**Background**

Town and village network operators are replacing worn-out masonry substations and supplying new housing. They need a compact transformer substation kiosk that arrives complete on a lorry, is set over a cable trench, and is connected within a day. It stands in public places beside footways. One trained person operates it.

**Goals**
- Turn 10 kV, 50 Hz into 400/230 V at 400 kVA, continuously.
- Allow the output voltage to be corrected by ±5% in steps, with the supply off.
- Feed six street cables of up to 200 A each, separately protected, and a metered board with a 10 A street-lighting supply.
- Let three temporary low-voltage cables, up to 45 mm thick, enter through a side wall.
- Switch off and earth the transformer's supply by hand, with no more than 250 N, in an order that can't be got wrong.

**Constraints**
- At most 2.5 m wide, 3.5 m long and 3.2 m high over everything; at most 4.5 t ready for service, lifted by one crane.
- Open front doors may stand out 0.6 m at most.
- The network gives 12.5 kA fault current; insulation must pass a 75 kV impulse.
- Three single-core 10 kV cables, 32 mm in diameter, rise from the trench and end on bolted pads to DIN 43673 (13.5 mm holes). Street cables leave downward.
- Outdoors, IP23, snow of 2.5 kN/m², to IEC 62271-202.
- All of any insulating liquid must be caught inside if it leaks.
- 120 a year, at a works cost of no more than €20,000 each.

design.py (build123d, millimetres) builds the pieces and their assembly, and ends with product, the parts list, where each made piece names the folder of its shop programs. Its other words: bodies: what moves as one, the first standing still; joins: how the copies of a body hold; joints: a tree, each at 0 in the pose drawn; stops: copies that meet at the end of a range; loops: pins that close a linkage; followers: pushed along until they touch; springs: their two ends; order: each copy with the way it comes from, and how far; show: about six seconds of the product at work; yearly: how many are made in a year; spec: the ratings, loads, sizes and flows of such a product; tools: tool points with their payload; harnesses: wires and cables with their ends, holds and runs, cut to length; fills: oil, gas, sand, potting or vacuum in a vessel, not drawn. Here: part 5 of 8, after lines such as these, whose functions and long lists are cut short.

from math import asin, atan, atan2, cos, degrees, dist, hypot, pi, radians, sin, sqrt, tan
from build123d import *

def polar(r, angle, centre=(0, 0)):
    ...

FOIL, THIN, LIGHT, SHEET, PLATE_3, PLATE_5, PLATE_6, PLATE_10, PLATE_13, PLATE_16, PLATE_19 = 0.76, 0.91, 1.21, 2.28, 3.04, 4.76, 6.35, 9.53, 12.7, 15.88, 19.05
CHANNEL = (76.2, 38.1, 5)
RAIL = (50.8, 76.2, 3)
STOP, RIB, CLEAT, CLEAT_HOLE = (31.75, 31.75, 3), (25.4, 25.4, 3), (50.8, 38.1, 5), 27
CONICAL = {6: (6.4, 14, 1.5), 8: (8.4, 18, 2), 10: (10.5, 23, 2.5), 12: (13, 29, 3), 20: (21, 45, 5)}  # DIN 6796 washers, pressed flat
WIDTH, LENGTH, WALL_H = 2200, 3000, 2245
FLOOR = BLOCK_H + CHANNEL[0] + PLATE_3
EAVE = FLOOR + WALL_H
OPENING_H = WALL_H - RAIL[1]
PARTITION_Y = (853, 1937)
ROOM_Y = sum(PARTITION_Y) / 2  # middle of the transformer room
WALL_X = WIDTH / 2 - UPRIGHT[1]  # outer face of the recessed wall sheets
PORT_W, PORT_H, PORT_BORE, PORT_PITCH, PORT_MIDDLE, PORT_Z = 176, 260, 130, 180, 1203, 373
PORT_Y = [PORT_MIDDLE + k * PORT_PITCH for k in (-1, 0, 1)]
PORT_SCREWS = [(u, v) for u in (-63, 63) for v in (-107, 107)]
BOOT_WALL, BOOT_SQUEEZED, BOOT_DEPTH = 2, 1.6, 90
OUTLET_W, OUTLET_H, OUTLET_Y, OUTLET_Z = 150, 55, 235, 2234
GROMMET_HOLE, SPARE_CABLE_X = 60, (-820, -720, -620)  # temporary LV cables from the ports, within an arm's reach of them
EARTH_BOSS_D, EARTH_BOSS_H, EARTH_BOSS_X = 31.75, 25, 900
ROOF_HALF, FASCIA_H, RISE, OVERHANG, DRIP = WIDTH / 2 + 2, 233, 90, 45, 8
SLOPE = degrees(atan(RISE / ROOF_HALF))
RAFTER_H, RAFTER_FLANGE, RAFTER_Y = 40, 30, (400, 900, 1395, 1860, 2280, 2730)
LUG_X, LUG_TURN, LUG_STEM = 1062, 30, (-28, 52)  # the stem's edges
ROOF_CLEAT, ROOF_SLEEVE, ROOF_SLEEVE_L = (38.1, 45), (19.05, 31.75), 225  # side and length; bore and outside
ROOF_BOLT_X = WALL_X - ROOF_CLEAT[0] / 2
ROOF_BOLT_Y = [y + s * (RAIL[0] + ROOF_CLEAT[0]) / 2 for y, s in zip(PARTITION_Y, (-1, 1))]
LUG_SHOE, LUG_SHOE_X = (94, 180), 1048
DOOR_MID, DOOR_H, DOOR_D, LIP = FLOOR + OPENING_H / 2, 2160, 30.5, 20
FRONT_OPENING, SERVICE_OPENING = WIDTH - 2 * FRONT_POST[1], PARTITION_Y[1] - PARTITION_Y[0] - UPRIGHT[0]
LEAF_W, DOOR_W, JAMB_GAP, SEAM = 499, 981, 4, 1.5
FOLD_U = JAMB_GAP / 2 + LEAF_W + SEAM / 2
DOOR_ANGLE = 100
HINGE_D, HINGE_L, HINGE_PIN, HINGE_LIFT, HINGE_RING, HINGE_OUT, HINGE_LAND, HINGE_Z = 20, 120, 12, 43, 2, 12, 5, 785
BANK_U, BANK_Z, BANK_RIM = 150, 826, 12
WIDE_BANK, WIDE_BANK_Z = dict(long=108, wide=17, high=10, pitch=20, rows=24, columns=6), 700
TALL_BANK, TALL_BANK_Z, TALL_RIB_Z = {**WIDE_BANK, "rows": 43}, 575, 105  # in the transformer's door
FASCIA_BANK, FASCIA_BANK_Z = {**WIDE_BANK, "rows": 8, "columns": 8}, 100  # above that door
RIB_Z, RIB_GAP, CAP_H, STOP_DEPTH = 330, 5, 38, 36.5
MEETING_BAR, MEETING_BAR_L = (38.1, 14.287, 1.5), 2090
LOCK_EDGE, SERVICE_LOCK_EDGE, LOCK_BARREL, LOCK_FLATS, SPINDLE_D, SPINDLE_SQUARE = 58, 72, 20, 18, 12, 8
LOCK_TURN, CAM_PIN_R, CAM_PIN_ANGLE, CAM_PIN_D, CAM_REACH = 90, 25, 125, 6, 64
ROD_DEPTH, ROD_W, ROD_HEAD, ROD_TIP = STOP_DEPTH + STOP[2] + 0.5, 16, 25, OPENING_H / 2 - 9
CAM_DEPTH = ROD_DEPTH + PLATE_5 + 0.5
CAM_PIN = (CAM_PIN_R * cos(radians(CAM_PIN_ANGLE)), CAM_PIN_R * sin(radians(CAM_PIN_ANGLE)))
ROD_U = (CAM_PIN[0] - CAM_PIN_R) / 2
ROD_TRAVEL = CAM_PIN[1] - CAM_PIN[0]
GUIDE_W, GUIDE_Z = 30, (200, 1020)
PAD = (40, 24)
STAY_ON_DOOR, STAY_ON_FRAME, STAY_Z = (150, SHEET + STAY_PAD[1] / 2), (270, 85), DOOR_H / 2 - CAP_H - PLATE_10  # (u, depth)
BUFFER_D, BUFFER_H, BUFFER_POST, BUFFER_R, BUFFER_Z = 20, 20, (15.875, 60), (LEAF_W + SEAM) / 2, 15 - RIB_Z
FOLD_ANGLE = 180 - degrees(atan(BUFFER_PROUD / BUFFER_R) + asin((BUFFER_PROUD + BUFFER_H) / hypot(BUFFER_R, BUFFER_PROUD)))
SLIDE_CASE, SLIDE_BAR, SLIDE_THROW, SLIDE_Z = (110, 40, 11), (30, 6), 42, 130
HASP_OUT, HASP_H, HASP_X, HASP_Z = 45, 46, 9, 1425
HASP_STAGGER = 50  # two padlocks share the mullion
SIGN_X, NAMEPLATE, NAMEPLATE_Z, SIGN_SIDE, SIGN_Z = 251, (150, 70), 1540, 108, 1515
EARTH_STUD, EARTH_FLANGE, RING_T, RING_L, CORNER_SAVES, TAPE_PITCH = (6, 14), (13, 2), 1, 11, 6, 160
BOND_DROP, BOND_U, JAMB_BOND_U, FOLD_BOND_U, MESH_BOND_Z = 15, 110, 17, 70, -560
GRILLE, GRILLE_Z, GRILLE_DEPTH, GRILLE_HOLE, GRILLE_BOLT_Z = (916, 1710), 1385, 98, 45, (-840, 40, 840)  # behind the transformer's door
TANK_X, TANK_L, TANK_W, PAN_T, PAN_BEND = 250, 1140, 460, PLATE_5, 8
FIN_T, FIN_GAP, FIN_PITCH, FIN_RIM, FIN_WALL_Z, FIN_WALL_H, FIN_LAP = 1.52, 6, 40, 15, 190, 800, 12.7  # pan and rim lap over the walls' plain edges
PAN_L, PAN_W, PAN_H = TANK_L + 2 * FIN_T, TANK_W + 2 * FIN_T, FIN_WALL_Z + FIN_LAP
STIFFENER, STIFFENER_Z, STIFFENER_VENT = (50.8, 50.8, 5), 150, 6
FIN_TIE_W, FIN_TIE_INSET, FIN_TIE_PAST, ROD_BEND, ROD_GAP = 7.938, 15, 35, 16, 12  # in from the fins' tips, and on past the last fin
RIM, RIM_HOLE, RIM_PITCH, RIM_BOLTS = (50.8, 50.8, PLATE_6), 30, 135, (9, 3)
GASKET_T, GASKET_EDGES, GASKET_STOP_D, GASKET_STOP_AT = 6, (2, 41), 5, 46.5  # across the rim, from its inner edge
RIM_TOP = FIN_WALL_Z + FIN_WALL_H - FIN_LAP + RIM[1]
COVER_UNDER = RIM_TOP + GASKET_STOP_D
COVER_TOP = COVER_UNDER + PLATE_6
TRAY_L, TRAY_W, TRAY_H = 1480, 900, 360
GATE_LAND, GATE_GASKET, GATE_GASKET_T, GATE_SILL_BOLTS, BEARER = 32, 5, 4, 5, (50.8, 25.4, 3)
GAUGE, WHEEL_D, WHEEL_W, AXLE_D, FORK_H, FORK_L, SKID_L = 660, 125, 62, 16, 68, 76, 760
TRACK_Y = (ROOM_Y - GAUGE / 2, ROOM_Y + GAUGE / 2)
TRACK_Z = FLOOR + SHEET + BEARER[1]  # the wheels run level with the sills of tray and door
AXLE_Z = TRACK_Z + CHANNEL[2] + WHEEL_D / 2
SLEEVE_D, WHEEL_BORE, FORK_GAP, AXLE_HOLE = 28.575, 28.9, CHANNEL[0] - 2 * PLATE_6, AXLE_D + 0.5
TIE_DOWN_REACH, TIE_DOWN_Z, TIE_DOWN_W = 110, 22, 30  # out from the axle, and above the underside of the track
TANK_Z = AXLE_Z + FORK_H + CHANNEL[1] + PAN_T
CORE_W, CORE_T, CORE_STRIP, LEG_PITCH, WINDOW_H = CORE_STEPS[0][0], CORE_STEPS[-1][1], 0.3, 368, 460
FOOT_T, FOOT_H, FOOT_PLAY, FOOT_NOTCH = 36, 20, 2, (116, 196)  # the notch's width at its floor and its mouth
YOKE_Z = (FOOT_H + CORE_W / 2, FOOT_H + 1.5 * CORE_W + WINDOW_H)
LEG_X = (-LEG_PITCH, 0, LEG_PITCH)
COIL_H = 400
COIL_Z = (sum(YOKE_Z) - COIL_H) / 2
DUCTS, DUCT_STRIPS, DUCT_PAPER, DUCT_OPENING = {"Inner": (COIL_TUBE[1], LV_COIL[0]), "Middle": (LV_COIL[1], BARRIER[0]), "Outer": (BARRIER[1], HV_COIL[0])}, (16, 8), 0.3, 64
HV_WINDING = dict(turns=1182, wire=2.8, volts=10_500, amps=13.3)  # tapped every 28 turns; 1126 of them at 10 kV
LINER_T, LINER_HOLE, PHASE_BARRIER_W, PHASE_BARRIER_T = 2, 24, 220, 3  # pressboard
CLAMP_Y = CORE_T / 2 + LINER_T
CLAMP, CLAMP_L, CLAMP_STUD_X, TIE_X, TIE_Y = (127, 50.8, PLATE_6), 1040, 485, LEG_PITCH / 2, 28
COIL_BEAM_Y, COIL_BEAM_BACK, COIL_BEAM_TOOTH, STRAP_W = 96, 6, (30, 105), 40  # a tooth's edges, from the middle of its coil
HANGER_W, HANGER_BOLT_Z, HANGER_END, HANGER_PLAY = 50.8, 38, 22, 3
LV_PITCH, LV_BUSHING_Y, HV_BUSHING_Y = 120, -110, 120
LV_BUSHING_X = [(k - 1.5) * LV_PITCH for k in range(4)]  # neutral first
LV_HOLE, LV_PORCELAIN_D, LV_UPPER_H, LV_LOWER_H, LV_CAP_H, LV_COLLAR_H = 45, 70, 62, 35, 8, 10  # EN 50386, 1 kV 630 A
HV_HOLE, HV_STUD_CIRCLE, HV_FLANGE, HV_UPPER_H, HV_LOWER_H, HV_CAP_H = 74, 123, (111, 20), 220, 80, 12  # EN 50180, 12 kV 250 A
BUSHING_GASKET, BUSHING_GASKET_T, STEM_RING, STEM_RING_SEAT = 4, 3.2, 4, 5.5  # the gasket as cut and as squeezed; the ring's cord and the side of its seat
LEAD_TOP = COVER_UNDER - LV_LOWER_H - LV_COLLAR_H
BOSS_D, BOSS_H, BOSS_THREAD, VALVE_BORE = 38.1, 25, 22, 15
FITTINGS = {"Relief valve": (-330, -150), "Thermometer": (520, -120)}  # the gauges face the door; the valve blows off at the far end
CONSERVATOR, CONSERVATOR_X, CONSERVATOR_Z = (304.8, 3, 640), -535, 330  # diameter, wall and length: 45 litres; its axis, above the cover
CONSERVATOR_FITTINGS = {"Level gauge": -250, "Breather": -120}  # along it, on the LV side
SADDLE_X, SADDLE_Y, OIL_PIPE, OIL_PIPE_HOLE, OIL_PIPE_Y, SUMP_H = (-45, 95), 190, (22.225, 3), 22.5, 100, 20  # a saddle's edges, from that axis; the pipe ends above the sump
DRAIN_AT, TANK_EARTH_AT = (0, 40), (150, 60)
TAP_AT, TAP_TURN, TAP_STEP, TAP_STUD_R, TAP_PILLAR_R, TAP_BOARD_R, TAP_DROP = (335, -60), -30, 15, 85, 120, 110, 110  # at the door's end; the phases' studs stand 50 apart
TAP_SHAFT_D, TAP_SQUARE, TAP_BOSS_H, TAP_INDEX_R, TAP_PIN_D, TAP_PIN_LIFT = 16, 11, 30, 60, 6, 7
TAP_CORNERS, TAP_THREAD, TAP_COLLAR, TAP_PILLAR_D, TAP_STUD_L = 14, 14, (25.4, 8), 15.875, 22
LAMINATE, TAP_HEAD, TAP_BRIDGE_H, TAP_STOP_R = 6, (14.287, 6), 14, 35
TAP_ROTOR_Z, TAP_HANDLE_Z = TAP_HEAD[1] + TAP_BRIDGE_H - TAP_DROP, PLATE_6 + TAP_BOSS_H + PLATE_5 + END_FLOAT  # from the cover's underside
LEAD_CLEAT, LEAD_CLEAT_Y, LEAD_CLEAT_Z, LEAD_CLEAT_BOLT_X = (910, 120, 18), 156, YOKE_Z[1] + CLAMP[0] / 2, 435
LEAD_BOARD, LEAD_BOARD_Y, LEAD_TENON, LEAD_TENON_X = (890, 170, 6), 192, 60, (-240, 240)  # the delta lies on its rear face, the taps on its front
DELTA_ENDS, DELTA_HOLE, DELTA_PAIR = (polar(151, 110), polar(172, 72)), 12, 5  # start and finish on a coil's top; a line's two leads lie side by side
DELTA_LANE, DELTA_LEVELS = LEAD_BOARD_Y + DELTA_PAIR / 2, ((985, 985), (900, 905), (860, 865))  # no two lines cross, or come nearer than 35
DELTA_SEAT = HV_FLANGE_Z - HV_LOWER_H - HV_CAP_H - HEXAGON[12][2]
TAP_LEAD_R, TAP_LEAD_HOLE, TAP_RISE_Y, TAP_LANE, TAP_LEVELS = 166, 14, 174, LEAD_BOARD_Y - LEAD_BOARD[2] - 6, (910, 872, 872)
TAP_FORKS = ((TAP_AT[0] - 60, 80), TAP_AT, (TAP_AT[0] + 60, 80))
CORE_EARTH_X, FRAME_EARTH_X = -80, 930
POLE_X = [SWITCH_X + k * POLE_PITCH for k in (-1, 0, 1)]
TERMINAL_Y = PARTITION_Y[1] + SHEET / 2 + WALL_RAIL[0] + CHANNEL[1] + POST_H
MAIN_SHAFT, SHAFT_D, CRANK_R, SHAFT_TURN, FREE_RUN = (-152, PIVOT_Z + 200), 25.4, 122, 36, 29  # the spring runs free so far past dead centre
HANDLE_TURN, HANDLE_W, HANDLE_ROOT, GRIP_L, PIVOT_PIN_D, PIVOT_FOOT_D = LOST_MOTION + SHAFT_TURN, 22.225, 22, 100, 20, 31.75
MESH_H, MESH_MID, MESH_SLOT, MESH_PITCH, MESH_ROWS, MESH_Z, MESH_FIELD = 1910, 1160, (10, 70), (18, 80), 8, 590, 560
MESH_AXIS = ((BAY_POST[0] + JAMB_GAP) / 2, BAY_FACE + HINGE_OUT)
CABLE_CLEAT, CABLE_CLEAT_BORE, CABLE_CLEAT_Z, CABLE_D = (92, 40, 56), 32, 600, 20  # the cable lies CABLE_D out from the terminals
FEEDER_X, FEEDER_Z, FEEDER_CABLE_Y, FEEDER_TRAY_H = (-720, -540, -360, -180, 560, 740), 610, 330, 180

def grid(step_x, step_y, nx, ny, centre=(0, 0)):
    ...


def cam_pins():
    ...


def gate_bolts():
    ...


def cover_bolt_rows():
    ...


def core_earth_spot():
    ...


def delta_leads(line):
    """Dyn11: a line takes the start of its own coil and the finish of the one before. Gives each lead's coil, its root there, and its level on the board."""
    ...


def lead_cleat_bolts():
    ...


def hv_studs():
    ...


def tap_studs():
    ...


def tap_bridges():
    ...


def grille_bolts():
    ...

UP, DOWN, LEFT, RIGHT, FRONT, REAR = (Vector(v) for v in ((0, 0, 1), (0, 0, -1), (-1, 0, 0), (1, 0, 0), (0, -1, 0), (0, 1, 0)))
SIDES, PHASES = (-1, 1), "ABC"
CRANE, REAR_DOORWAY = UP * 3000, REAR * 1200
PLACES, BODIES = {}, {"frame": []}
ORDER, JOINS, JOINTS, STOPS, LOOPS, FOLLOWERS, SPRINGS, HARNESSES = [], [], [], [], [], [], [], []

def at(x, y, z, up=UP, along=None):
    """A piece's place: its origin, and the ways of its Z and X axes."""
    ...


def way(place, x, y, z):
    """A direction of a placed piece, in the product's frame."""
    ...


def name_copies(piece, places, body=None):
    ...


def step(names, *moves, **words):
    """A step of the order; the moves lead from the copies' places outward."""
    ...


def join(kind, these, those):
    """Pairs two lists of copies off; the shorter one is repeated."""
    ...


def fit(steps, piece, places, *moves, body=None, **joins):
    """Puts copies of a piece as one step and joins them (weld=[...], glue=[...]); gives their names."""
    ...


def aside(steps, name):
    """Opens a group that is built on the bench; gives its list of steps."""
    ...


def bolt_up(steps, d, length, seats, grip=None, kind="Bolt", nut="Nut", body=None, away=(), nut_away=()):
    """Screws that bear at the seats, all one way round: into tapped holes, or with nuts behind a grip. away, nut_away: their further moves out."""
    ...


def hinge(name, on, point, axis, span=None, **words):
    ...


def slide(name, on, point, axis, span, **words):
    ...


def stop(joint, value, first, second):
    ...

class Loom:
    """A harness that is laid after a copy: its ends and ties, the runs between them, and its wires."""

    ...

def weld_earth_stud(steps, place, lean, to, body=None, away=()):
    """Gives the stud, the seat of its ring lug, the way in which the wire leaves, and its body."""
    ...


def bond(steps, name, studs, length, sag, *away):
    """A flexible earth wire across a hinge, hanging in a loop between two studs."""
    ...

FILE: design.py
def fit_ports():
    faces = [at(-WALL_X, y, PORT_Z, LEFT) for y in PORT_Y]
    fit(ORDER, "Cable boot", faces, LEFT * 200)
    fit(ORDER, "Port plate", [f * Pos(0, 0, BOOT_SQUEEZED) for f in faces], LEFT * 200)
    bolt_up(ORDER, 6, 16, [f * Pos(u, v, BOOT_SQUEEZED + SHEET) for f in faces for u, v in PORT_SCREWS], kind="Earthing bolt")
    fit(ORDER, "Outlet flap", at(SHEET - WALL_X, OUTLET_Y, OUTLET_Z, RIGHT), RIGHT * 100, glue=["Outlet wall-1"])
    fit(ORDER, "Membrane grommet", [Pos(x, FEEDER_CABLE_Y, FLOOR) for x in FEEDER_X], UP * 50, snap=["LV floor-1"])
    fit(ORDER, "Membrane grommet", [at(x, PARTITION_Y[0] - SHEET / 2, PORT_Z, FRONT) for x in SPARE_CABLE_X], FRONT * 50, snap=["LV partition-1"])
    fit(ORDER, "Membrane grommet", [Pos(-x, TERMINAL_Y + CABLE_D, FLOOR) for x in POLE_X], UP * 50, snap=["HV floor-1"])


def fit_roof():
    steps = aside(ORDER, "roof")
    gable = fit(steps, "Gable", Pos(0, -OVERHANG, EAVE))
    fascias = [fit(steps, piece, at(s * ROOF_HALF, LENGTH / 2, EAVE, UP, REAR * s), CRANE, weld=gable)[0] for piece, s in zip(("Fascia", "Vented fascia"), SIDES)]
    vent = at(ROOF_HALF - SHEET - LIGHT, ROOM_Y, EAVE + FASCIA_BANK_Z, RIGHT)
    bank = fit(steps, "Fascia louvre", vent, LEFT * 80, weld=fascias[1:])
    fit(steps, "Fascia vent screen", vent * Pos(0, 0, -THIN), LEFT * 80, weld=bank)
    gable += fit(steps, "Gable", at(0, LENGTH + OVERHANG, EAVE, UP, LEFT), REAR * 200, weld=fascias)
    rafters = fit(steps, "Rafter", [Pos(0, y, EAVE + FASCIA_H - RAFTER_H) for y in RAFTER_Y], CRANE, weld=fascias[:1])
    join("weld", rafters, fascias[1:])
    pairs = [fit(steps, "Lug shoe", [at(s * LUG_SHOE_X, y, EAVE + SHEET, UP, RIGHT * s) for y in ROOF_BOLT_Y], LEFT * (s * LUG_SHOE[0]), DOWN * 50, weld=[fascia])
             for s, fascia in zip(SIDES, fascias)]
    lofts = [fit(steps, piece, at(0, y + s * (RAIL[0] - SHEET) / 2 + SHEET / 2, EAVE, FRONT), CRANE, weld=fascias)[0]
             for piece, y, s in zip(("LV loft plate", "HV loft plate"), PARTITION_Y, SIDES)]
    sheets = []
    for s, piece, fascia, shoes in zip(SIDES, ("Left roof sheet", "Right roof sheet"), fascias, pairs):
        sheets += fit(steps, piece, Location((0, 0, EAVE + FASCIA_H + RISE), (0, s * SLOPE, 0)), CRANE, weld=[fascia, *gable, *rafters, *lofts, *sheets])
        sleeves = fit(steps, "Roof sleeve", [Pos(s * ROOF_BOLT_X, y, EAVE + SHEET + PLATE_19) for y in ROOF_BOLT_Y], CRANE, weld=shoes)
        leans = [Vector(-s * cos(radians(LUG_TURN)), -k * sin(radians(LUG_TURN)), 0) for k in SIDES]
        lugs = fit(steps, "Roof lug", [at(s * LUG_X, y, EAVE, lean.cross(UP), lean) * Pos(0, 0, -PLATE_13 / 2) for y, lean in zip(PARTITION_Y, leans)], CRANE, weld=shoes)
        join("weld", lugs + sleeves, sheets[-1:])
    ORDER.append(step(["@roof"], CRANE))
    bolt_up(ORDER, 16, 280, shifted(PLACES["Roof sleeve"], z=ROOF_SLEEVE_L), kind="Sealing bolt")


# Each opening: its middle (X to the right and Z outward), its width, and the copies to its left, right, top and bottom
REAR_DOOR_X = (FRONT_OPENING - SERVICE_OPENING) / 2
OPENINGS = {
    "front": (at(0, 0, DOOR_MID, FRONT), FRONT_OPENING, ["Front post-1", "Front post-2", "Head rail-1", "LV floor-1"]),
    "transformer": (at(WIDTH / 2, ROOM_Y, DOOR_MID, RIGHT), SERVICE_OPENING, ["Upright-2", "Upright-4", "Side rail-2", "Transformer floor-1"]),
    "switch": (at(REAR_DOOR_X, LENGTH, DOOR_MID, REAR, LEFT), SERVICE_OPENING, ["Rear post-2", "Mullion-1", "Head rail-2", "HV floor-1"]),
    "cable": (at(-REAR_DOOR_X, LENGTH, DOOR_MID, REAR, LEFT), SERVICE_OPENING, ["Mullion-1", "Rear post-1", "Head rail-2", "HV floor-1"]),
}
# Each door: its opening, and its hand (1: hinged on the left)
DOORS = {"left pair": ("front", 1), "right pair": ("front", -1), "transformer door": ("transformer", 1), "switch door": ("switch", 1), "cable door": ("cable", -1)}
KEEPERS, FRAME_STUDS, SEALS, LOCKS = {}, {}, {}, {}


def on_door(door, u, height, depth=0):
    """A place on a door, with Y up and Z outward."""
    opening, hand = DOORS[door]
    middle, width, _ = OPENINGS[opening]
    return middle * Pos(hand * (u - (width - JAMB_GAP) / 2), height, -depth)


def rib_height(door):
    return TALL_RIB_Z if door == "transformer door" else RIB_Z


def hasp_place(door, u):
    return on_door(door, u, HASP_Z - DOOR_MID + DOORS[door][1] * HASP_STAGGER) * at(-PLATE_5 / 2, 0, 0, RIGHT)


def weld_door_stud(steps, door, u, depth, toward, to, body=None):
    """An earth stud that points into the room; its wire leaves away from the hinge (1) or toward it (-1)."""
    place = on_door(door, u, rib_height(door) - BOND_DROP, depth)
    return weld_earth_stud(steps, place * Rot(180, 0, 0), way(place, toward * DOORS[door][1], 0, 0), to, body)


def hinge_places(axis, heights, across, inward=1):
    """Hinge halves on an axis; their welding lands lean across, and in toward the face that carries them."""
    return [axis * at(0, z, 0, REAR, Vector(across, 0, -inward)) for z in heights]


def weld_door_frames():
    for opening, (middle, width, members) in OPENINGS.items():
        out = way(middle, 0, 0, 150)
        ends = fit(ORDER, "Long stop" if opening == "front" else "Short stop", [middle * at(0, s * OPENING_H / 2, -STOP_DEPTH, DOWN, RIGHT * s) for s in (1, -1)], out, weld=members[2:])
        jambs = fit(ORDER, "Jamb stop", [middle * at(s * width / 2, 0, -STOP_DEPTH, DOWN, FRONT * s) for s in SIDES], out, weld=members[:2])
        SEALS[opening] = ends + jambs
        for door, (_, hand) in (item for item in DOORS.items() if item[1][0] == opening):
            fit(ORDER, "Hinge pin half", hinge_places(on_door(door, 0, 0, -HINGE_OUT), (-HINGE_Z, HINGE_Z), -hand), out, weld=[members[hand < 0]])
            fit(ORDER, "Stay anchor", on_door(door, STAY_ON_FRAME[0], STAY_Z, STAY_ON_FRAME[1]) * Rot(0, 90, 0), -out, weld=members[2:3])
            FRAME_STUDS[door] = weld_door_stud(ORDER, door, JAMB_BOND_U, STOP_DEPTH + STOP[2], 1, [jambs[hand < 0]])
            if opening != "front":
                keeper = middle * at(hand * (width / 2 - STOP[0] + PAD[1] / 2), 0, -STOP_DEPTH - STOP[2], DOWN, REAR)
                KEEPERS[door] = fit(ORDER, "Weld pad", keeper, out * -0.3, weld=[jambs[hand > 0]])
                fit(ORDER, "Frame hasp", hasp_place(door, width - JAMB_GAP / 2 + HASP_X), out, weld=[members[hand > 0]])
        if opening == "transformer":
            for s, wall in zip(SIDES, ("LV partition-1", "HV partition-1")):
                fit(ORDER, "Grille post", middle * at(s * width / 2, GRILLE_Z - DOOR_MID, PLATE_5 * (s > 0) - GRILLE_DEPTH, DOWN * s, LEFT * s), -out, FRONT * (s * 40), CRANE, weld=[wall])


def fit_grille():
    face = OPENINGS["transformer"][0] * Pos(0, GRILLE_Z - DOOR_MID, PLATE_5 - GRILLE_DEPTH)
    fit(ORDER, "Transformer grille", face, RIGHT * 200)
    bolt_up(ORDER, 5, 10, [face * Pos(*spot, SHEET) for spot in grille_bolts()], kind="Earthing bolt")


def weld_leaf(steps, door, body, piece, u):
    """A pan whose middle is at u, with its ribs, caps, louvres and screens; gives the pan, its lower and upper rib, and its top cap."""
    doors = {"Service door": ("Door", "Wide louvre", "Wide vent screen", WIDE_BANK_Z), "Transformer door": ("Door", "Tall louvre", "Tall vent screen", TALL_BANK_Z)}
    kind, louvre, screen, bank_z = doors.get(piece, ("Leaf", "Louvre", "Vent screen", BANK_Z))
    middle, inward = on_door(door, u, 0), way(on_door(door, 0, 0), 0, 0, -80)
    pan = fit(steps, piece, middle * Rot(0, 0, 0 if DOORS[door][1] > 0 else 180), body=body)
    ribs = [fit(steps, f"{kind} rib", middle * at(0, s * rib_height(door), -SHEET, DOWN, RIGHT * s), UP * (s * DOOR_H / 2), body=body, weld=pan) for s in SIDES]
    caps = [fit(steps, f"{kind} cap", middle * at(0, s * DOOR_H / 2, 0, UP, RIGHT * s), UP * (s * 2 * CAP_H), body=body, weld=pan) for s in SIDES]
    banks = fit(steps, louvre, [middle * Pos(0, s * bank_z, -SHEET - LIGHT) for s in SIDES], inward, body=body, weld=pan)  # spot welds
    fit(steps, screen, [middle * Pos(0, s * bank_z, -SHEET - LIGHT - THIN) for s in SIDES], inward, body=body, weld=banks)
    return pan, *ribs, caps[1]


def fit_lock(steps, door, body, pan, u):
    opening, hand = DOORS[door]
    handle, face = f"{opening} latch", on_door(door, u, 0)
    lock, inward = face * Rot(0, 0, 0 if hand > 0 else 180), way(face, 0, 0, -80)
    LOCKS[opening] = lock, body
    fit(steps, "Rod guide", [lock * Rot(0, 0, angle) * at(ROD_U, z, -SHEET, REAR) for angle in (0, 180) for z in GUIDE_Z], inward, body=body, weld=pan)
    unit = name_copies("Lock housing", face, body) + name_copies("Lock handle", face, handle)
    steps.append(step(unit, -inward))
    fit(steps, "Lock nut", face * at(0, 0, -SHEET, DOWN), inward, body=body)
    hinge(handle, body, face.position, way(face, 0, 0, 1), [0, LOCK_TURN], holds_by=unit)


def fit_latch(opening, lock, body):
    """A quarter turn of the handle draws the cam and both rods."""
    handle, away = f"{opening} latch", (way(lock, 0, 0, -35), way(lock, -200, 0, 0), CRANE)
    for end in (lock, lock * Rot(0, 0, 180)):
        rod, pin = f"{opening} {'upper' if way(end, 0, 1, 0).Z > 0 else 'lower'} rod", (end * Pos(*CAM_PIN, -ROD_DEPTH - PLATE_5 / 2)).position
        fit(ORDER, "Latch rod", end * Pos(ROD_U, CAM_PIN[1], -ROD_DEPTH - PLATE_5), way(end, 0, GUIDE_Z[0] - ROD_TIP - 10, 0), *away, body=rod)
        slide(rod, body, (end * Pos(ROD_U, GUIDE_Z[0], -ROD_DEPTH - PLATE_5 / 2)).position, way(end, 0, -1, 0), [0, ROD_TRAVEL])
        LOOPS.append({"between": [rod, handle], "type": "slot", "at": pin, "axis": way(end, 0, 0, 1), "along": way(end, 1, 0, 0)})
    bench = aside(ORDER, f"{opening} cam")
    cam = fit(bench, "Latch cam", lock * Pos(0, 0, -CAM_DEPTH - PLATE_5), body=handle)
    fit(bench, "Cam pin", [lock * Pos(*spot, -CAM_DEPTH - PLATE_5) for spot in cam_pins()], way(lock, 0, 0, 20), body=handle, press=cam)
    ORDER.append(step([f"@{opening} cam"], *away))
    bolt_up(ORDER, 6, 12, [lock * at(0, 0, -CAM_DEPTH - PLATE_5, DOWN)], kind="Washer bolt", body=handle, away=(way(lock, 0, 0, -18), *away[1:]))


def fit_middle_leaf(steps, door, outer, outer_low_rib, outer_rib):
    """The folding leaf of a front pair, on inside hinges, with the bolt that keeps the pair straight."""
    hand, fold, bolt = DOORS[door][1], door.replace("pair", "fold"), door.replace("pair", "fold bolt")
    u, axis, inward = FOLD_U + (LEAF_W + SEAM) / 2, on_door(door, FOLD_U, 0, DOOR_D + HINGE_OUT), REAR * 80
    across = on_door(door, FOLD_U, SLIDE_Z, DOOR_D) * at(0, 0, 0, DOWN, RIGHT * hand)
    buffers = [on_door(door, v, BUFFER_Z, SHEET + RIB[2]) * Rot(180, 0, 0) for v in (FOLD_U - BUFFER_R, FOLD_U + BUFFER_R + BUFFER_POST[0] / 2)]
    fit(steps, "Hinge pin half", hinge_places(axis, (-HINGE_Z, HINGE_Z), -hand, -1), inward, body=door, weld=outer)
    fit(steps, "Buffer post", buffers[0], inward, body=door, weld=outer_low_rib)
    unit = name_copies("Slide bolt case", across, door) + name_copies("Slide bolt bar", across, bolt)
    join("weld", unit[:1], outer)
    studs = [weld_door_stud(steps, door, FOLD_U - FOLD_BOND_U, SHEET + RIB[2], 1, outer_rib, door)]

    bench = aside(steps, fold)
    pan, low_rib, rib, _ = weld_leaf(bench, door, fold, "Leaf" if hand > 0 else "Lock leaf", u)
    studs.append(weld_door_stud(bench, door, FOLD_U + FOLD_BOND_U, SHEET + RIB[2], -1, rib, fold))
    fit(bench, "Hinge socket half", hinge_places(axis, (-HINGE_Z, HINGE_Z), hand, -1), inward, body=fold, weld=pan)
    striker = fit(bench, "Buffer post", buffers[1], inward, body=fold, weld=low_rib)
    fit(bench, "Slide bolt keeper", across, inward, body=fold, weld=pan)
    fit(bench, "Hasp", at(-hand * HASP_X - PLATE_5 / 2, 0, HASP_Z, RIGHT, UP), -inward, body=fold, weld=pan)
    if hand > 0:
        fit(bench, "Meeting bar", at(0, DOOR_D + MEETING_BAR[1] / 2, DOOR_MID, REAR, UP), inward, body=fold, weld=pan)
        fit(bench, "Nameplate", at(-SIGN_X, 0, NAMEPLATE_Z, FRONT), -inward, body=fold, glue=pan)
    else:
        fit_lock(bench, door, fold, pan, u + LEAF_W / 2 - LOCK_EDGE)
        fit(bench, "Warning sign", at(SIGN_X, 0, SIGN_Z, FRONT), -inward, body=fold, glue=pan)
    steps += [step([f"@{fold}"], UP * (HINGE_LIFT + 5), RIGHT * (hand * 100)), step(unit, LEFT * (hand * (SLIDE_THROW + 5)), inward)]
    buffer = fit(steps, "Rubber buffer", buffers[0] * Pos(0, 0, BUFFER_POST[1]), inward, body=door)
    bond(steps, fold, studs, 190, on_door(door, FOLD_U, RIB_Z - BOND_DROP - 50, DOOR_D + HINGE_OUT + 10).position)
    slide(bolt, door, (across * Pos(0, 0, SLIDE_CASE[2] / 2)).position, LEFT * hand, [0, SLIDE_THROW], holds_by=unit)
    for value in (0, SLIDE_THROW):
        stop(bolt, value, *unit)
    hinge(fold, door, axis.position, UP * hand, [0, FOLD_ANGLE], after={**freed(door), door: DOOR_ANGLE, bolt: SLIDE_THROW}, lifts_off=True)
    stop(fold, FOLD_ANGLE, *buffer, *striker)


def freed(door):
    """What must move before a door can open."""
    return {f"{DOORS[door][0]} latch": LOCK_TURN, **({"right pair": DOOR_ANGLE} if door == "left pair" else {})}


def hang_doors():
    for opening, (middle, _, _) in OPENINGS.items():
        SEALS[opening] = fit(ORDER, "Front seal" if opening == "front" else "Service seal", middle * Pos(0, 0, -STOP_DEPTH), way(middle, 0, 0, 150), glue=SEALS[opening])
    for door, (opening, hand) in DOORS.items():
        steps, axis = aside(ORDER, door), on_door(door, 0, 0, -HINGE_OUT)
        out, pair = way(axis, 0, 0, 1), opening == "front"
        piece = {"front": "Leaf", "transformer": "Transformer door"}.get(opening, "Service door")
        pan, low_rib, bonded_rib, cap = weld_leaf(steps, door, door, piece, (JAMB_GAP + (LEAF_W if pair else DOOR_W)) / 2)
        fit(steps, "Hinge socket half", hinge_places(axis, (-HINGE_Z, HINGE_Z), hand), out * 80, body=door, weld=pan)
        seats = [on_door(door, u, STAY_Z, depth) * Rot(90, 0, 0) for u, depth in (STAY_ON_DOOR, STAY_ON_FRAME)]
        fit(steps, "Stay pad", seats[0] * Pos(0, 0, -PLATE_10), out * -80, body=door, weld=cap + pan)
        stud = weld_door_stud(steps, door, BOND_U, SHEET + RIB[2], -1, bonded_rib, door)
        if pair:
            fit_middle_leaf(steps, door, pan, low_rib, bonded_rib)
        else:
            fit_lock(steps, door, door, pan, JAMB_GAP / 2 + DOOR_W - SERVICE_LOCK_EDGE)
            fit(steps, "Hasp", hasp_place(door, JAMB_GAP / 2 + DOOR_W - HASP_X), out * 80, body=door, weld=pan)
            fit(steps, "Warning sign", on_door(door, (JAMB_GAP + DOOR_W) / 2, rib_height(door) - SIGN_SIDE / 2), out * 80, body=door, glue=pan)
        ORDER.append(step([f"@{door}"], UP * (HINGE_LIFT + 5), out * 300, turn={"at": axis.position, "axis": DOWN * hand, "angle": 90}))
        hinge(door, "frame", axis.position, DOWN * hand, [0, DOOR_ANGLE], after=freed(door))
        eyes = [(seat * Pos(0, 0, PLATE_10 / 2 + 0.4)).position for seat in seats]
        along, away = (eyes[1] - eyes[0]).normalized(), (out * -80, CRANE)
        stay = name_copies("Door stay", at(*eyes[0], UP, along) * Pos(0, 0, -PLATE_10 / 2), f"{door} stay")
        ORDER.append(step(stay, *away, turn={"at": eyes[0], "axis": DOWN * hand, "angle": 18}))
        pins = [fit(ORDER, "Shoulder screw", seat, DOWN * 21, *away, body=body)[0] for seat, body in zip(seats, (door, None))]
        clear = way(axis, hand * 300, 0, 0), CRANE
        bond(ORDER, door, [FRAME_STUDS[door], stud], 240, on_door(door, 70, rib_height(door) - BOND_DROP - 105, STOP_DEPTH).position, (out * -20, *clear), (out * -55, *clear))
        hinge(f"{door} stay", door, eyes[0], UP)
        LOOPS.append({"between": [f"{door} stay", "frame"], "type": "slot", "at": eyes[1], "axis": UP, "along": along})
        stop(door, 0, pan[0], SEALS[opening][0])
        stop(door, DOOR_ANGLE, stay[0], pins[1])
    for opening, (lock, body) in LOCKS.items():
        fit_latch(opening, lock, body)


TANK = Pos(TANK_X, ROOM_Y, TANK_Z)


def weld_transformer_room():
    tray = fit(ORDER, "Oil tray", Pos(TANK_X, ROOM_Y, FLOOR), CRANE, weld=["Transformer floor-1"])
    for piece, s in zip(("Oil tray end", "Tray flange"), SIDES):
        fit(ORDER, piece, at(TANK_X + s * TRAY_L / 2, ROOM_Y, FLOOR, RIGHT * s, REAR * s), CRANE, weld=tray)
    bearers = fit(ORDER, "Track bearer", [Pos(TANK_X, y, TRACK_Z - BEARER[1] / 2) for y in TRACK_Y], CRANE, weld=tray)
    tracks = fit(ORDER, "Track", [Pos(TANK_X, y, TRACK_Z) for y in TRACK_Y], CRANE, weld=bearers)
    fit(ORDER, "Skid hook", [at(TANK_X - (GAUGE + WHEEL_D) / 2, y + PLATE_10 / 2, TRACK_Z + CHANNEL[2], FRONT) for y in TRACK_Y], CRANE, weld=tracks)
    fit(ORDER, "Earth boss", at(FRAME_EARTH_X, ROOM_Y + TRAY_W / 2 - SHEET, TANK_Z + TANK_EARTH_AT[1], FRONT), FRONT * 100, weld=tray)


def weld_tank(steps):
    pan = fit(steps, "Tank pan", TANK)
    faces = [TANK * at(s * PAN_L / 2, 0, 0, RIGHT * s, REAR * s) for s in SIDES]
    ends = [fit(steps, piece, face, way(face, 0, 0, 50), weld=pan)[0] for piece, face in zip(("Pan end", "Pan drain end"), faces)]
    fit(steps, "Tank boss", faces[1] * Pos(*DRAIN_AT, PAN_T), RIGHT * 50, weld=ends[1:])
    fit(steps, "Earth boss", faces[1] * Pos(*TANK_EARTH_AT, PAN_T), RIGHT * 50, weld=ends[1:])
    proud = PAN_T + STIFFENER[0] / 2
    tubes = fit(steps, "Side stiffener", [TANK * at(0, s * (PAN_W / 2 + proud), STIFFENER_Z, UP, RIGHT * s) for s in SIDES], UP * 100, weld=pan)
    fit(steps, "End stiffener", [TANK * at(s * (PAN_L / 2 + proud), 0, STIFFENER_Z, UP, FRONT * s) for s in SIDES], UP * 100, weld=ends + tubes + tubes[::-1])
    skids = fit(steps, "Skid", [at(TANK_X + s * GAUGE / 2, ROOM_Y, AXLE_Z + FORK_H, UP, REAR) for s in SIDES], DOWN * 50, weld=pan)
    axles = [at(TANK_X + s * GAUGE / 2, y, AXLE_Z, FRONT) for y in TRACK_Y for s in SIDES]
    inside = FORK_GAP / 2
    fit(steps, "Wheel cheek", [axle * Pos(0, 0, z) for z in (inside, -inside - PLATE_6) for axle in axles], DOWN * 50, weld=skids)
    sides = fit(steps, "Side fin wall", [TANK * at(0, s * TANK_W / 2, FIN_WALL_Z, UP, RIGHT * s) for s in SIDES], UP * 50, weld=pan)
    fins = fit(steps, "End fin wall", [TANK * at(s * TANK_L / 2, 0, FIN_WALL_Z, UP, FRONT * s) for s in SIDES], UP * 900, weld=ends + sides + sides[::-1])
    for s, wall in zip(SIDES, fins):
        for z in (FIN_RIM - FIN_TIE_W / 2, FIN_WALL_H - FIN_RIM + FIN_TIE_W / 2):
            fit(steps, "Fin tie", TANK * at(0, 0, FIN_WALL_Z + z, UP, RIGHT * s), RIGHT * (s * TANK_L), weld=[wall, *sides])
    rims = fit(steps, "Side rim", [TANK * at(0, s * PAN_W / 2, RIM_TOP, DOWN, LEFT * s) for s in SIDES], UP * 50, weld=sides)
    rims += fit(steps, "End rim", [TANK * at(s * PAN_L / 2, 0, RIM_TOP, DOWN, REAR * s) for s in SIDES], UP * 50, weld=fins + rims + rims[::-1])
    fit(steps, "Gasket stop", TANK * Pos(0, 0, RIM_TOP + GASKET_STOP_D / 2), UP * 50, weld=rims)
    bench = aside(steps, "wheels")
    wheels = fit(bench, "Wheel", axles)
    fit(bench, "Axle sleeve", [axle * Pos(0, 0, -inside) for axle in axles], FRONT * 70, DOWN * 200)
    steps.append(step(["@wheels"], DOWN * 100))
    join("rests", wheels, ["Track-1", "Track-1", "Track-2", "Track-2"])
    fit(steps, "Tie down", shifted(axles[1::2], z=inside + PLATE_6), FRONT * 50)
    for pair, under_head in ((axles[::2], 0), (axles[1::2], PLATE_6)):
        bolt_up(steps, 16, 110, shifted(pair, z=inside + PLATE_6 + under_head), 2 * (inside + PLATE_6) + under_head, nut="Nyloc nut")
    fit(steps, "Drain valve", faces[1] * Pos(*DRAIN_AT, PAN_T + BOSS_H), RIGHT * 50)
    feet = [TANK * Pos(s * (GAUGE - CHANNEL[0]) / 2, 0, 0) for s in SIDES]
    pads = fit(steps, "Foot pad", feet, UP * 1100, glue=pan)
    fit(steps, "Core foot", [foot * at(-FOOT_T / 2, 0, 0, RIGHT) for foot in feet], UP * 1100, glue=pads)


def stack_core(steps):
    def close_yoke(level):
        z, s_up = YOKE_Z[level], SIDES[level]
        yoke = fit(steps, "Yoke", TANK * at(0, 0, z, DOWN * s_up), UP * (CORE_W + 5), REAR * 250)
        fit(steps, "Yoke liner", TANK * at(0, 0, z, UP * s_up), RIGHT * TANK_L, glue=yoke)
        bench = aside(steps, f"yoke clamps {level + 1}")
        clamps = fit(bench, "Yoke clamp", [TANK * at(0, s * CLAMP_Y, z, REAR * s, LEFT * (s * s_up)) for s in SIDES])
        if level:
            fit(bench, "Earth stud", TANK * Pos(CORE_EARTH_X, -CLAMP_Y - TIE_Y, LEAD_CLEAT_Z), UP * 30, weld=clamps[:1])
        steps.append(step([f"@yoke clamps {level + 1}"], RIGHT * TANK_L))
        bolt_up(steps, 16, 220, [TANK * at(s * CLAMP_STUD_X, CLAMP_Y + CLAMP[2], z, REAR) for s in SIDES], 2 * (CLAMP_Y + CLAMP[2]), nut="Nyloc nut")
        return clamps

    ties, middle, (low, high) = grid(2 * TIE_X, 2 * (CLAMP_Y + TIE_Y), 2, 2), sum(YOKE_Z) / 2, (z + CLAMP[0] / 2 for z in YOKE_Z)
    clamps = close_yoke(0)
    fit(steps, "Outer leg", [TANK * at(s * LEG_PITCH, 0, middle, UP, RIGHT * s) for s in SIDES], UP * 250)
    fit(steps, "Centre leg", TANK * Pos(0, 0, middle), UP * 250)
    beams = fit(steps, "Coil beam", [TANK * at(0, s * COIL_BEAM_Y, low, REAR * s, LEFT * s) for s in SIDES], UP * 700, glue=clamps)
    coils, bench = [TANK * Pos(x, 0, COIL_Z) for x in LEG_X], aside(steps, "coils")
    lv = fit(bench, "LV coil", coils)
    for piece, coil in zip(("Lead A", "Lead B", "Lead C"), lv):
        fit(bench, piece, TANK, UP * 450, weld=[coil])
    fit(bench, "Star lead", TANK, FRONT * 200, weld=lv)
    layers = []
    for duct, piece in zip(DUCTS, ("Coil tube", "Coil barrier", "HV coil")):
        mats = fit(bench, f"{duct} duct mat", coils, DOWN * 450, glue=layers[-1] if duct == "Outer" else lv)
        layers.append(fit(bench, piece, coils, DOWN * 450, glue=mats))
    steps.append(step(["@coils"], UP * 700))
    for s in SIDES:
        fit(steps, "Phase barrier", TANK * at(s * TIE_X - PHASE_BARRIER_T / 2, 0, middle, RIGHT), UP * 50, REAR * 300, glue=beams)
    for s in SIDES:
        fit(steps, "Coil beam", TANK * at(0, s * COIL_BEAM_Y, high - CLAMP[0], REAR * s, RIGHT * s), UP * 60, RIGHT * TANK_L, glue=layers[-1])
    close_yoke(1)
    fit(steps, "Yoke strap", [TANK * Pos(s * TIE_X, 0, high) for s in SIDES], UP * 100)
    fit(steps, "Stud M12x690", [TANK * Pos(x, y, (low + high + 690) / 2) for x, y in ties], DOWN * 750)
    fit(steps, "Nyloc nut M12", [TANK * Pos(x, y, high + PLATE_5) for x, y in ties], UP * 25)
    for s in SIDES:
        fit(steps, "Nyloc nut M12", [TANK * at(x, y, low - CLAMP[2], DOWN) for x, y in ties if s * y > 0], DOWN * 25, REAR * (s * 100))
    cleat = fit(steps, "Lead cleat", TANK * Pos(0, 0, LEAD_CLEAT_Z), UP * 100)
    fit(steps, "Lead board", TANK * at(0, LEAD_BOARD_Y, LEAD_CLEAT_Z + LEAD_CLEAT[2], FRONT), UP * 50, glue=cleat)
    bolt_up(steps, 6, 30, [TANK * Pos(*spot, LEAD_CLEAT_Z + LEAD_CLEAT[2]) for spot in lead_cleat_bolts()], kind="Combi bolt")
    earth_core(steps)


def weld_conservator(steps, top, cover):
    """Gives the seats of its fittings."""
    (d, _, long), foot = CONSERVATOR, top * Pos(CONSERVATOR_X, 0)
    saddles = fit(steps, "Conservator saddle", [foot * at(0, s * SADDLE_Y + PLATE_6 / 2, 0, FRONT) for s in SIDES], UP * 50, weld=cover)
    pipe = fit(steps, "Oil pipe", foot * Pos(0, OIL_PIPE_Y, -PLATE_6), UP * 50, weld=cover)
    drum = fit(steps, "Conservator", foot * at(0, 0, CONSERVATOR_Z, FRONT), UP * 100, weld=saddles + pipe)
    for s in SIDES:
        fit(steps, "Conservator end", foot * at(0, s * long / 2, CONSERVATOR_Z, REAR * s), REAR * (s * 50), weld=drum)
    crests = [foot * Pos(0, y, CONSERVATOR_Z + d / 2) for y in CONSERVATOR_FITTINGS.values()]
    fit(steps, "Tank boss", crests, UP * 50, weld=drum)
    return shifted(crests, z=BOSS_H)


def fit_cover(steps):
    top, under = TANK * Pos(0, 0, COVER_TOP), TANK * Pos(0, 0, COVER_UNDER)
    hv, lv = [top * Pos(x - TANK_X, HV_BUSHING_Y, PLATE_6) for x in POLE_X], [Pos(x, LV_BUSHING_Y) for x in LV_BUSHING_X]
    tap, seal = under * Pos(*TAP_AT) * Rot(0, 0, TAP_TURN), STEM_RING_SEAT * (1 - sqrt(0.5))
    cover = fit(steps, "Tank cover", under)
    fit(steps, "Hanger", [seat * Pos(0, 0, -PLATE_6) for s in SIDES for seat in hanger_seats(s)], DOWN * 50, weld=cover)
    fit(steps, "Cover lug", [top * at(s * CLAMP_STUD_X, PLATE_10 / 2, 0, FRONT) for s in SIDES], UP * 50, weld=cover)
    fit(steps, "Tank boss", [top * Pos(*spot) for spot in FITTINGS.values()], UP * 50, weld=cover)
    seats = fit(steps, "Bushing seat", shifted(hv, z=-PLATE_6), UP * 50, weld=cover)
    fit(steps, "Weld stud M10", [b * Pos(*spot) for spot in hv_studs() for b in hv], UP * 50, weld=seats)
    bearing = fit(steps, "Tap boss", tap * Pos(0, 0, PLATE_6), UP * 50, weld=cover)
    index = fit(steps, "Tap index plate", tap * Pos(0, 0, PLATE_6 + TAP_BOSS_H), UP * 50, weld=bearing)
    pillars = [tap * at(*polar(TAP_PILLAR_R, 120 * k), 0, DOWN) for k in range(3)]
    fit(steps, "Tap pillar", pillars, DOWN * 50, weld=cover)
    crests = weld_conservator(steps, top, cover)

    fit(steps, "HV gasket", hv, UP * 60)
    hv = [b * Pos(0, 0, BUSHING_GASKET_T) for b in hv]
    fit(steps, "HV porcelain", hv, UP * 150)
    fit(steps, "HV clamp ring", [b * Pos(0, 0, HV_FLANGE[1]) for b in hv], UP * 250)
    fit(steps, "Nut M10", [b * Pos(*spot, HV_FLANGE[1] + PLATE_5) for b in hv for spot in hv_studs()], UP * 22)
    fit(steps, "HV stem", hv, UP * 400)
    fit(steps, "HV stem seal", [b * Pos(0, 0, HV_UPPER_H + seal) for b in hv], UP * 60)
    for s, z in ((1, HV_UPPER_H), (-1, -HV_LOWER_H)):
        fit(steps, "HV cap", [b * at(0, 0, z, UP * s) for b in hv], UP * (s * 60))
        fit(steps, "Nut M12", [b * at(0, 0, z + s * HV_CAP_H, UP * s) for b in hv], UP * (s * 60))

    crown = BUSHING_GASKET_T + LV_UPPER_H
    fit(steps, "LV gasket", [top * b for b in lv], UP * 60)
    fit(steps, "LV upper porcelain", [top * b * Pos(0, 0, BUSHING_GASKET_T) for b in lv], UP * 60)
    fit(steps, "LV lower porcelain", [under * b for b in lv], DOWN * 60)
    fit(steps, "LV stem", [TANK * b * Pos(0, 0, LEAD_TOP) for b in lv], DOWN * 200)
    for piece, z in (("LV stem seal", crown + seal), ("LV cap", crown), ("Stem nut", crown + LV_CAP_H)):
        fit(steps, piece, [top * b * Pos(0, 0, z) for b in lv], UP * 70)
    for piece, spot in FITTINGS.items():
        fit(steps, piece, top * Pos(*spot, BOSS_H), UP * 160)
    for piece, seat in zip(CONSERVATOR_FITTINGS, crests):
        fit(steps, piece, seat, UP * 320)

    turns, handle, board = "tap switch", tap * Pos(0, 0, TAP_HANDLE_Z), tap * Pos(0, 0, -TAP_DROP)
    fit(steps, "Tap shaft seal", tap * Pos(0, 0, PLATE_6 + TAP_BOSS_H / 2), UP * 40)
    fit(steps, "Tap shaft", tap, DOWN * 80, body=turns)
    bench = aside(steps, "tap handle")
    lever = fit(bench, "Tap handle", handle, body=turns)
    pin = fit(bench, "Cam pin", handle * Pos(TAP_STOP_R, 0, -4), DOWN * 20, body=turns, press=lever)
    plunger = handle * Pos(TAP_INDEX_R, 0, PLATE_10)
    unit = name_copies("Plunger body", plunger, turns) + name_copies("Plunger pin", plunger, "tap lock")
    bench.append(step(unit, UP * 30))
    steps.append(step(["@tap handle"], UP * 30))
    bolt_up(steps, 6, 12, [handle * Pos(0, 0, PLATE_10)], kind="Washer bolt", body=turns)
    fit(steps, "Tap rotor", tap * at(0, 0, TAP_ROTOR_Z + PLATE_10, DOWN), DOWN * 40, body=turns)
    bolt_up(steps, 6, 12, [tap * at(0, 0, TAP_ROTOR_Z, DOWN)], kind="Washer bolt", body=turns)
    bridges = [tap * bridge * Pos(0, 0, TAP_ROTOR_Z - TAP_BRIDGE_H) for bridge in tap_bridges()]
    fit(steps, "Tap spring", shifted(bridges, z=PLATE_3), DOWN * 30, body=turns)
    fit(steps, "Tap bridge", bridges, DOWN * 30, body=turns)
    bench = aside(steps, "tap board")
    plate = fit(bench, "Tap board", board * Pos(0, 0, -LAMINATE))
    fit(bench, "Tap stud", [board * Pos(*spot) for spot in tap_studs()], UP * 30, press=plate)
    steps.append(step(["@tap board"], DOWN * 200))
    bolt_up(steps, 8, 20, [p * Pos(0, 0, TAP_DROP + LAMINATE) for p in pillars])
    hinge(turns, "frame", (tap * Pos(0, 0, PLATE_6 + 5)).position, UP, [-2 * TAP_STEP, 2 * TAP_STEP], after={"tap lock": TAP_PIN_LIFT}, holds_by=[unit[1], *index])
    slide("tap lock", turns, plunger.position, UP, [0, TAP_PIN_LIFT], holds_by=unit)
    for s in SIDES:
        stop(turns, 2 * s * TAP_STEP, *pin, *index)


def hanger_seats(side):
    return [TANK * at(s * CLAMP_STUD_X, side * (CLAMP_Y - PLATE_6), YOKE_Z[1] + HANGER_BOLT_Z, FRONT * side, RIGHT * side) for s in SIDES]


def in_tank(*point):
    return (TANK * Pos(*point)).position

def wire_windings(steps):
    """The delta from the coils to the bushings, and six taps from each coil to the tap switch."""
    board, size, amps, top, hole = "Lead board-1", "4 mm2 PTFE white", HV_WINDING["amps"], COIL_Z + COIL_H, DELTA_SEAT - 2
    stems = [x - TANK_X for x in POLE_X]
    nuts = fit(steps, "Nut M12", [TANK * at(x, HV_BUSHING_Y, DELTA_SEAT - RING_T, DOWN) for x in stems], DOWN * 30, RIGHT * TANK_L)
    for k, (phase, stem) in enumerate(zip(PHASES, stems)):
        loom = Loom(f"Delta {phase}", nuts[-1])
        lug = loom.end("bushing", f"HV stem-{k + 1}", "ring M12", in_tank(stem, HV_BUSHING_Y, DELTA_SEAT), REAR, row=DOWN, fitted_in_place=True)
        for name, s, (coil, (x, y), level) in zip(("start", "finish"), SIDES, delta_leads(k)):
            root, end = loom.end(name, f"HV coil-{coil + 1}", "weld", in_tank(x, y, top), UP), stem + (s if level > hole else -s) * DELTA_PAIR / 2
            foot = loom.hold("tape", in_tank(x, DELTA_LANE, LEAD_CLEAT_Z + LEAD_CLEAT[2] + 8), UP, by="tape", on=board)
            loom.run(root, foot, in_tank(x, y, top + 18), in_tank(x, DELTA_LANE, top + 30), cover="brown sleeve")
            loom.taped_run(foot, lug, board, [in_tank(x, DELTA_LANE, level)], [in_tank(end, DELTA_LANE, level), in_tank(end, DELTA_LANE, hole)])
            loom.wire(phase, size, amps, f"{root}.1", f"{lug}.1")

        loom, x, (u, v), level, dip = Loom(f"Taps {phase}", nuts[-1]), LEG_X[k], TAP_FORKS[k], TAP_LEVELS[k], min(TAP_LEVELS)
        root = loom.end("coil", f"HV coil-{k + 1}", "weld", in_tank(x, TAP_LEAD_R, top), UP, row=RIGHT, pitch=6)
        fork, rise = loom.hold("fork", in_tank(u, v, dip), FRONT), [in_tank(x, TAP_LEAD_R, top + 30), in_tank(x, TAP_RISE_Y, top + 60)]
        if x > TAP_AT[0]:
            loom.run(root, fork, *rise, in_tank(x, TAP_RISE_Y, level), in_tank(u, HV_BUSHING_Y, dip), cover="brown sleeve")
        else:
            loom.taped_run(root, fork, board, [*rise, in_tank(x, TAP_RISE_Y, level), in_tank(x + 50, TAP_LANE, level)], [in_tank(u, TAP_LANE, level), in_tank(u, HV_BUSHING_Y, dip)])
        for tap in range(6):
            stud = 6 * ((k + 1) % 3) + tap
            spot = (PLACES["Tap stud"][stud] * Pos(0, 0, -TAP_STUD_L)).position
            tip = loom.end(f"tap {tap + 2}", f"Tap stud-{stud + 1}", "solder", spot, DOWN)
            loom.run(fork, tip, Vector(spot.X, spot.Y, TANK_Z + dip))
            loom.wire(f"{phase}{tap + 2}", size, amps if tap in (2, 3) else 0, f"{root}.{tap + 1}", f"{tip}.1")  # only the bridged pair carries current


def earth_core(steps):
    """The core's one earth: from a strip in the top yoke to a stud on the front clamp."""
    studs, top = PLACES["Earth stud"], YOKE_Z[1] + CORE_W / 2
    stud, seat = f"Earth stud-{len(studs)}", studs[-1] * Pos(0, 0, EARTH_FLANGE[1])
    loom = Loom("Core earth", fit(steps, "Flange nut", seat * Pos(0, 0, RING_T), UP * 30)[0])
    loom.end("clamp", stud, "ring M6", seat.position, RIGHT, row=UP)
    loom.end("core", "Yoke-2", "weld", in_tank(*core_earth_spot(), top), UP)
    loom.runs.append(["clamp", 150, in_tank(CORE_EARTH_X + 42, -CORE_T / 3, top + 22), "core"])
    loom.wire("PE", "6 mm2 PTFE green-yellow", 0, "clamp.1", "core.1")


def earth_tank():
    faces = [place * Pos(0, 0, EARTH_BOSS_H) for place in (PLACES["Earth boss"][2], PLACES["Earth boss"][-1])]
    bolts = [bolt_up(ORDER, 12, 20, [face * Pos(0, 0, RING_T)], away=(FRONT * 100, RIGHT * 400))[0] for face in faces]
    loom = Loom("Tank bond", bolts[-1])
    ends = [loom.end(name, bolt, "ring M12", face.position, out, row=way(face, 0, 0, 1)) for name, bolt, face, out in zip(("frame", "tank"), bolts, faces, (DOWN, REAR))]
    loom.runs.append([ends[0], 430, faces[0].position + FRONT * 80 + DOWN * 110, ends[1]])
    loom.wire("PE", "95 mm2 flex green-yellow", 0, "frame.1", "tank.1")


def clamp_on_stems(steps, seats, *away):
    """Conical washers keep up the pressure as the aluminium under them creeps."""
    for piece, z in (("Conical washer M20", 0), ("Stem nut", CONICAL[20][2])):
        fit(steps, piece, shifted(seats, z=z), way(seats[0], 0, 0, 30), *away)


def fit_transformer():
    steps = aside(ORDER, "transformer")
    weld_tank(steps)
    active = aside(steps, "active part")
    stack_core(active)
    fit_cover(aside(active, "cover"))
    active.append(step(["@cover"], UP * 300))
    for side in SIDES:
        for s, seat in zip(SIDES, hanger_seats(side)):
            bolt_up(active, 12, 30, [seat], PLATE_6 + CLAMP[2], nut="Nyloc nut", away=[RIGHT * (s * 200)])
    clamp_on_stems(active, [TANK * at(x, LV_BUSHING_Y, LEAD_TOP - PLATE_6, DOWN) for x in LV_BUSHING_X], FRONT * 8, LEFT * TANK_L)
    wire_windings(active)
    fit(steps, "Cover gasket", TANK * Pos(0, 0, RIM_TOP), UP * 50)
    steps.append(step(["@active part"], UP * 1100))
    for row in cover_bolt_rows():
        bolt_up(steps, 10, 30, [TANK * Pos(*spot, COVER_TOP) for spot in row], PLATE_6 + GASKET_STOP_D + RIM[2])
    ORDER.append(step(["@transformer"], RIGHT * WIDTH))
    away = UP * 60, RIGHT * TRAY_L
    seats = [at(TANK_X + GAUGE / 2 + TIE_DOWN_REACH, y - CHANNEL[0] / 2 + CHANNEL[2], TRACK_Z + TIE_DOWN_Z, REAR) for y in TRACK_Y]
    bolt_up(ORDER, 12, 30, seats, CHANNEL[2] + PLATE_6, nut="Nyloc nut", away=away, nut_away=away)
    earth_tank()
    flange, away = PLACES["Tray flange"][0] * Pos(0, 0, PLATE_10), (RIGHT * 20, UP * 50, RIGHT * 200)
    fit(ORDER, "Tray gasket", flange, *away)
    fit(ORDER, "Tray gate", flange * Pos(0, 0, GATE_GASKET_T), *away)
    bolt_up(ORDER, 8, 20, [flange * Pos(*spot, GATE_GASKET_T + PLATE_6) for spot in gate_bolts()], kind="Sealing bolt", away=away[1:])


MESH_HINGE = at(*MESH_AXIS, MESH_MID, REAR, LEFT)
SWITCH_BAY_OPEN = {**freed("switch door"), "switch door": DOOR_ANGLE}
SWITCHED_OFF = {**SWITCH_BAY_OPEN, "switch handle": HANDLE_TURN, "switch shaft": SHAFT_TURN}


def sideways(x, spot, angle=0):
    """A place in the HV room for what turns about x: X is d, Y is up, both turned by the angle."""
    return at(x, TERMINAL_Y + spot[0], spot[1], RIGHT) * Rot(0, 0, angle)


def between(x, ends):
    return sideways(x, ends[0], degrees(atan2(ends[1][1] - ends[0][1], ends[1][0] - ends[0][0])))


def facing(d, z, side=1):
    """Three poles of the switch bay (side 1) or the cable bay, with Y up and Z toward the doors."""
    return [at(side * x, TERMINAL_Y + d, z, REAR, LEFT) for x in POLE_X]


def shifted(places, x=0, y=0, z=0):
    return [place * Pos(x, y, z) for place in places]


def bar_joint(steps, seats, grip, d=10, **ways):
    """A bolted lap of two bars, kept tight by a conical washer on each side."""
    bolt_up(steps, d, 30 if grip < 13 else 35, seats, grip, kind="Combi bolt", nut="Combi nut", **ways)
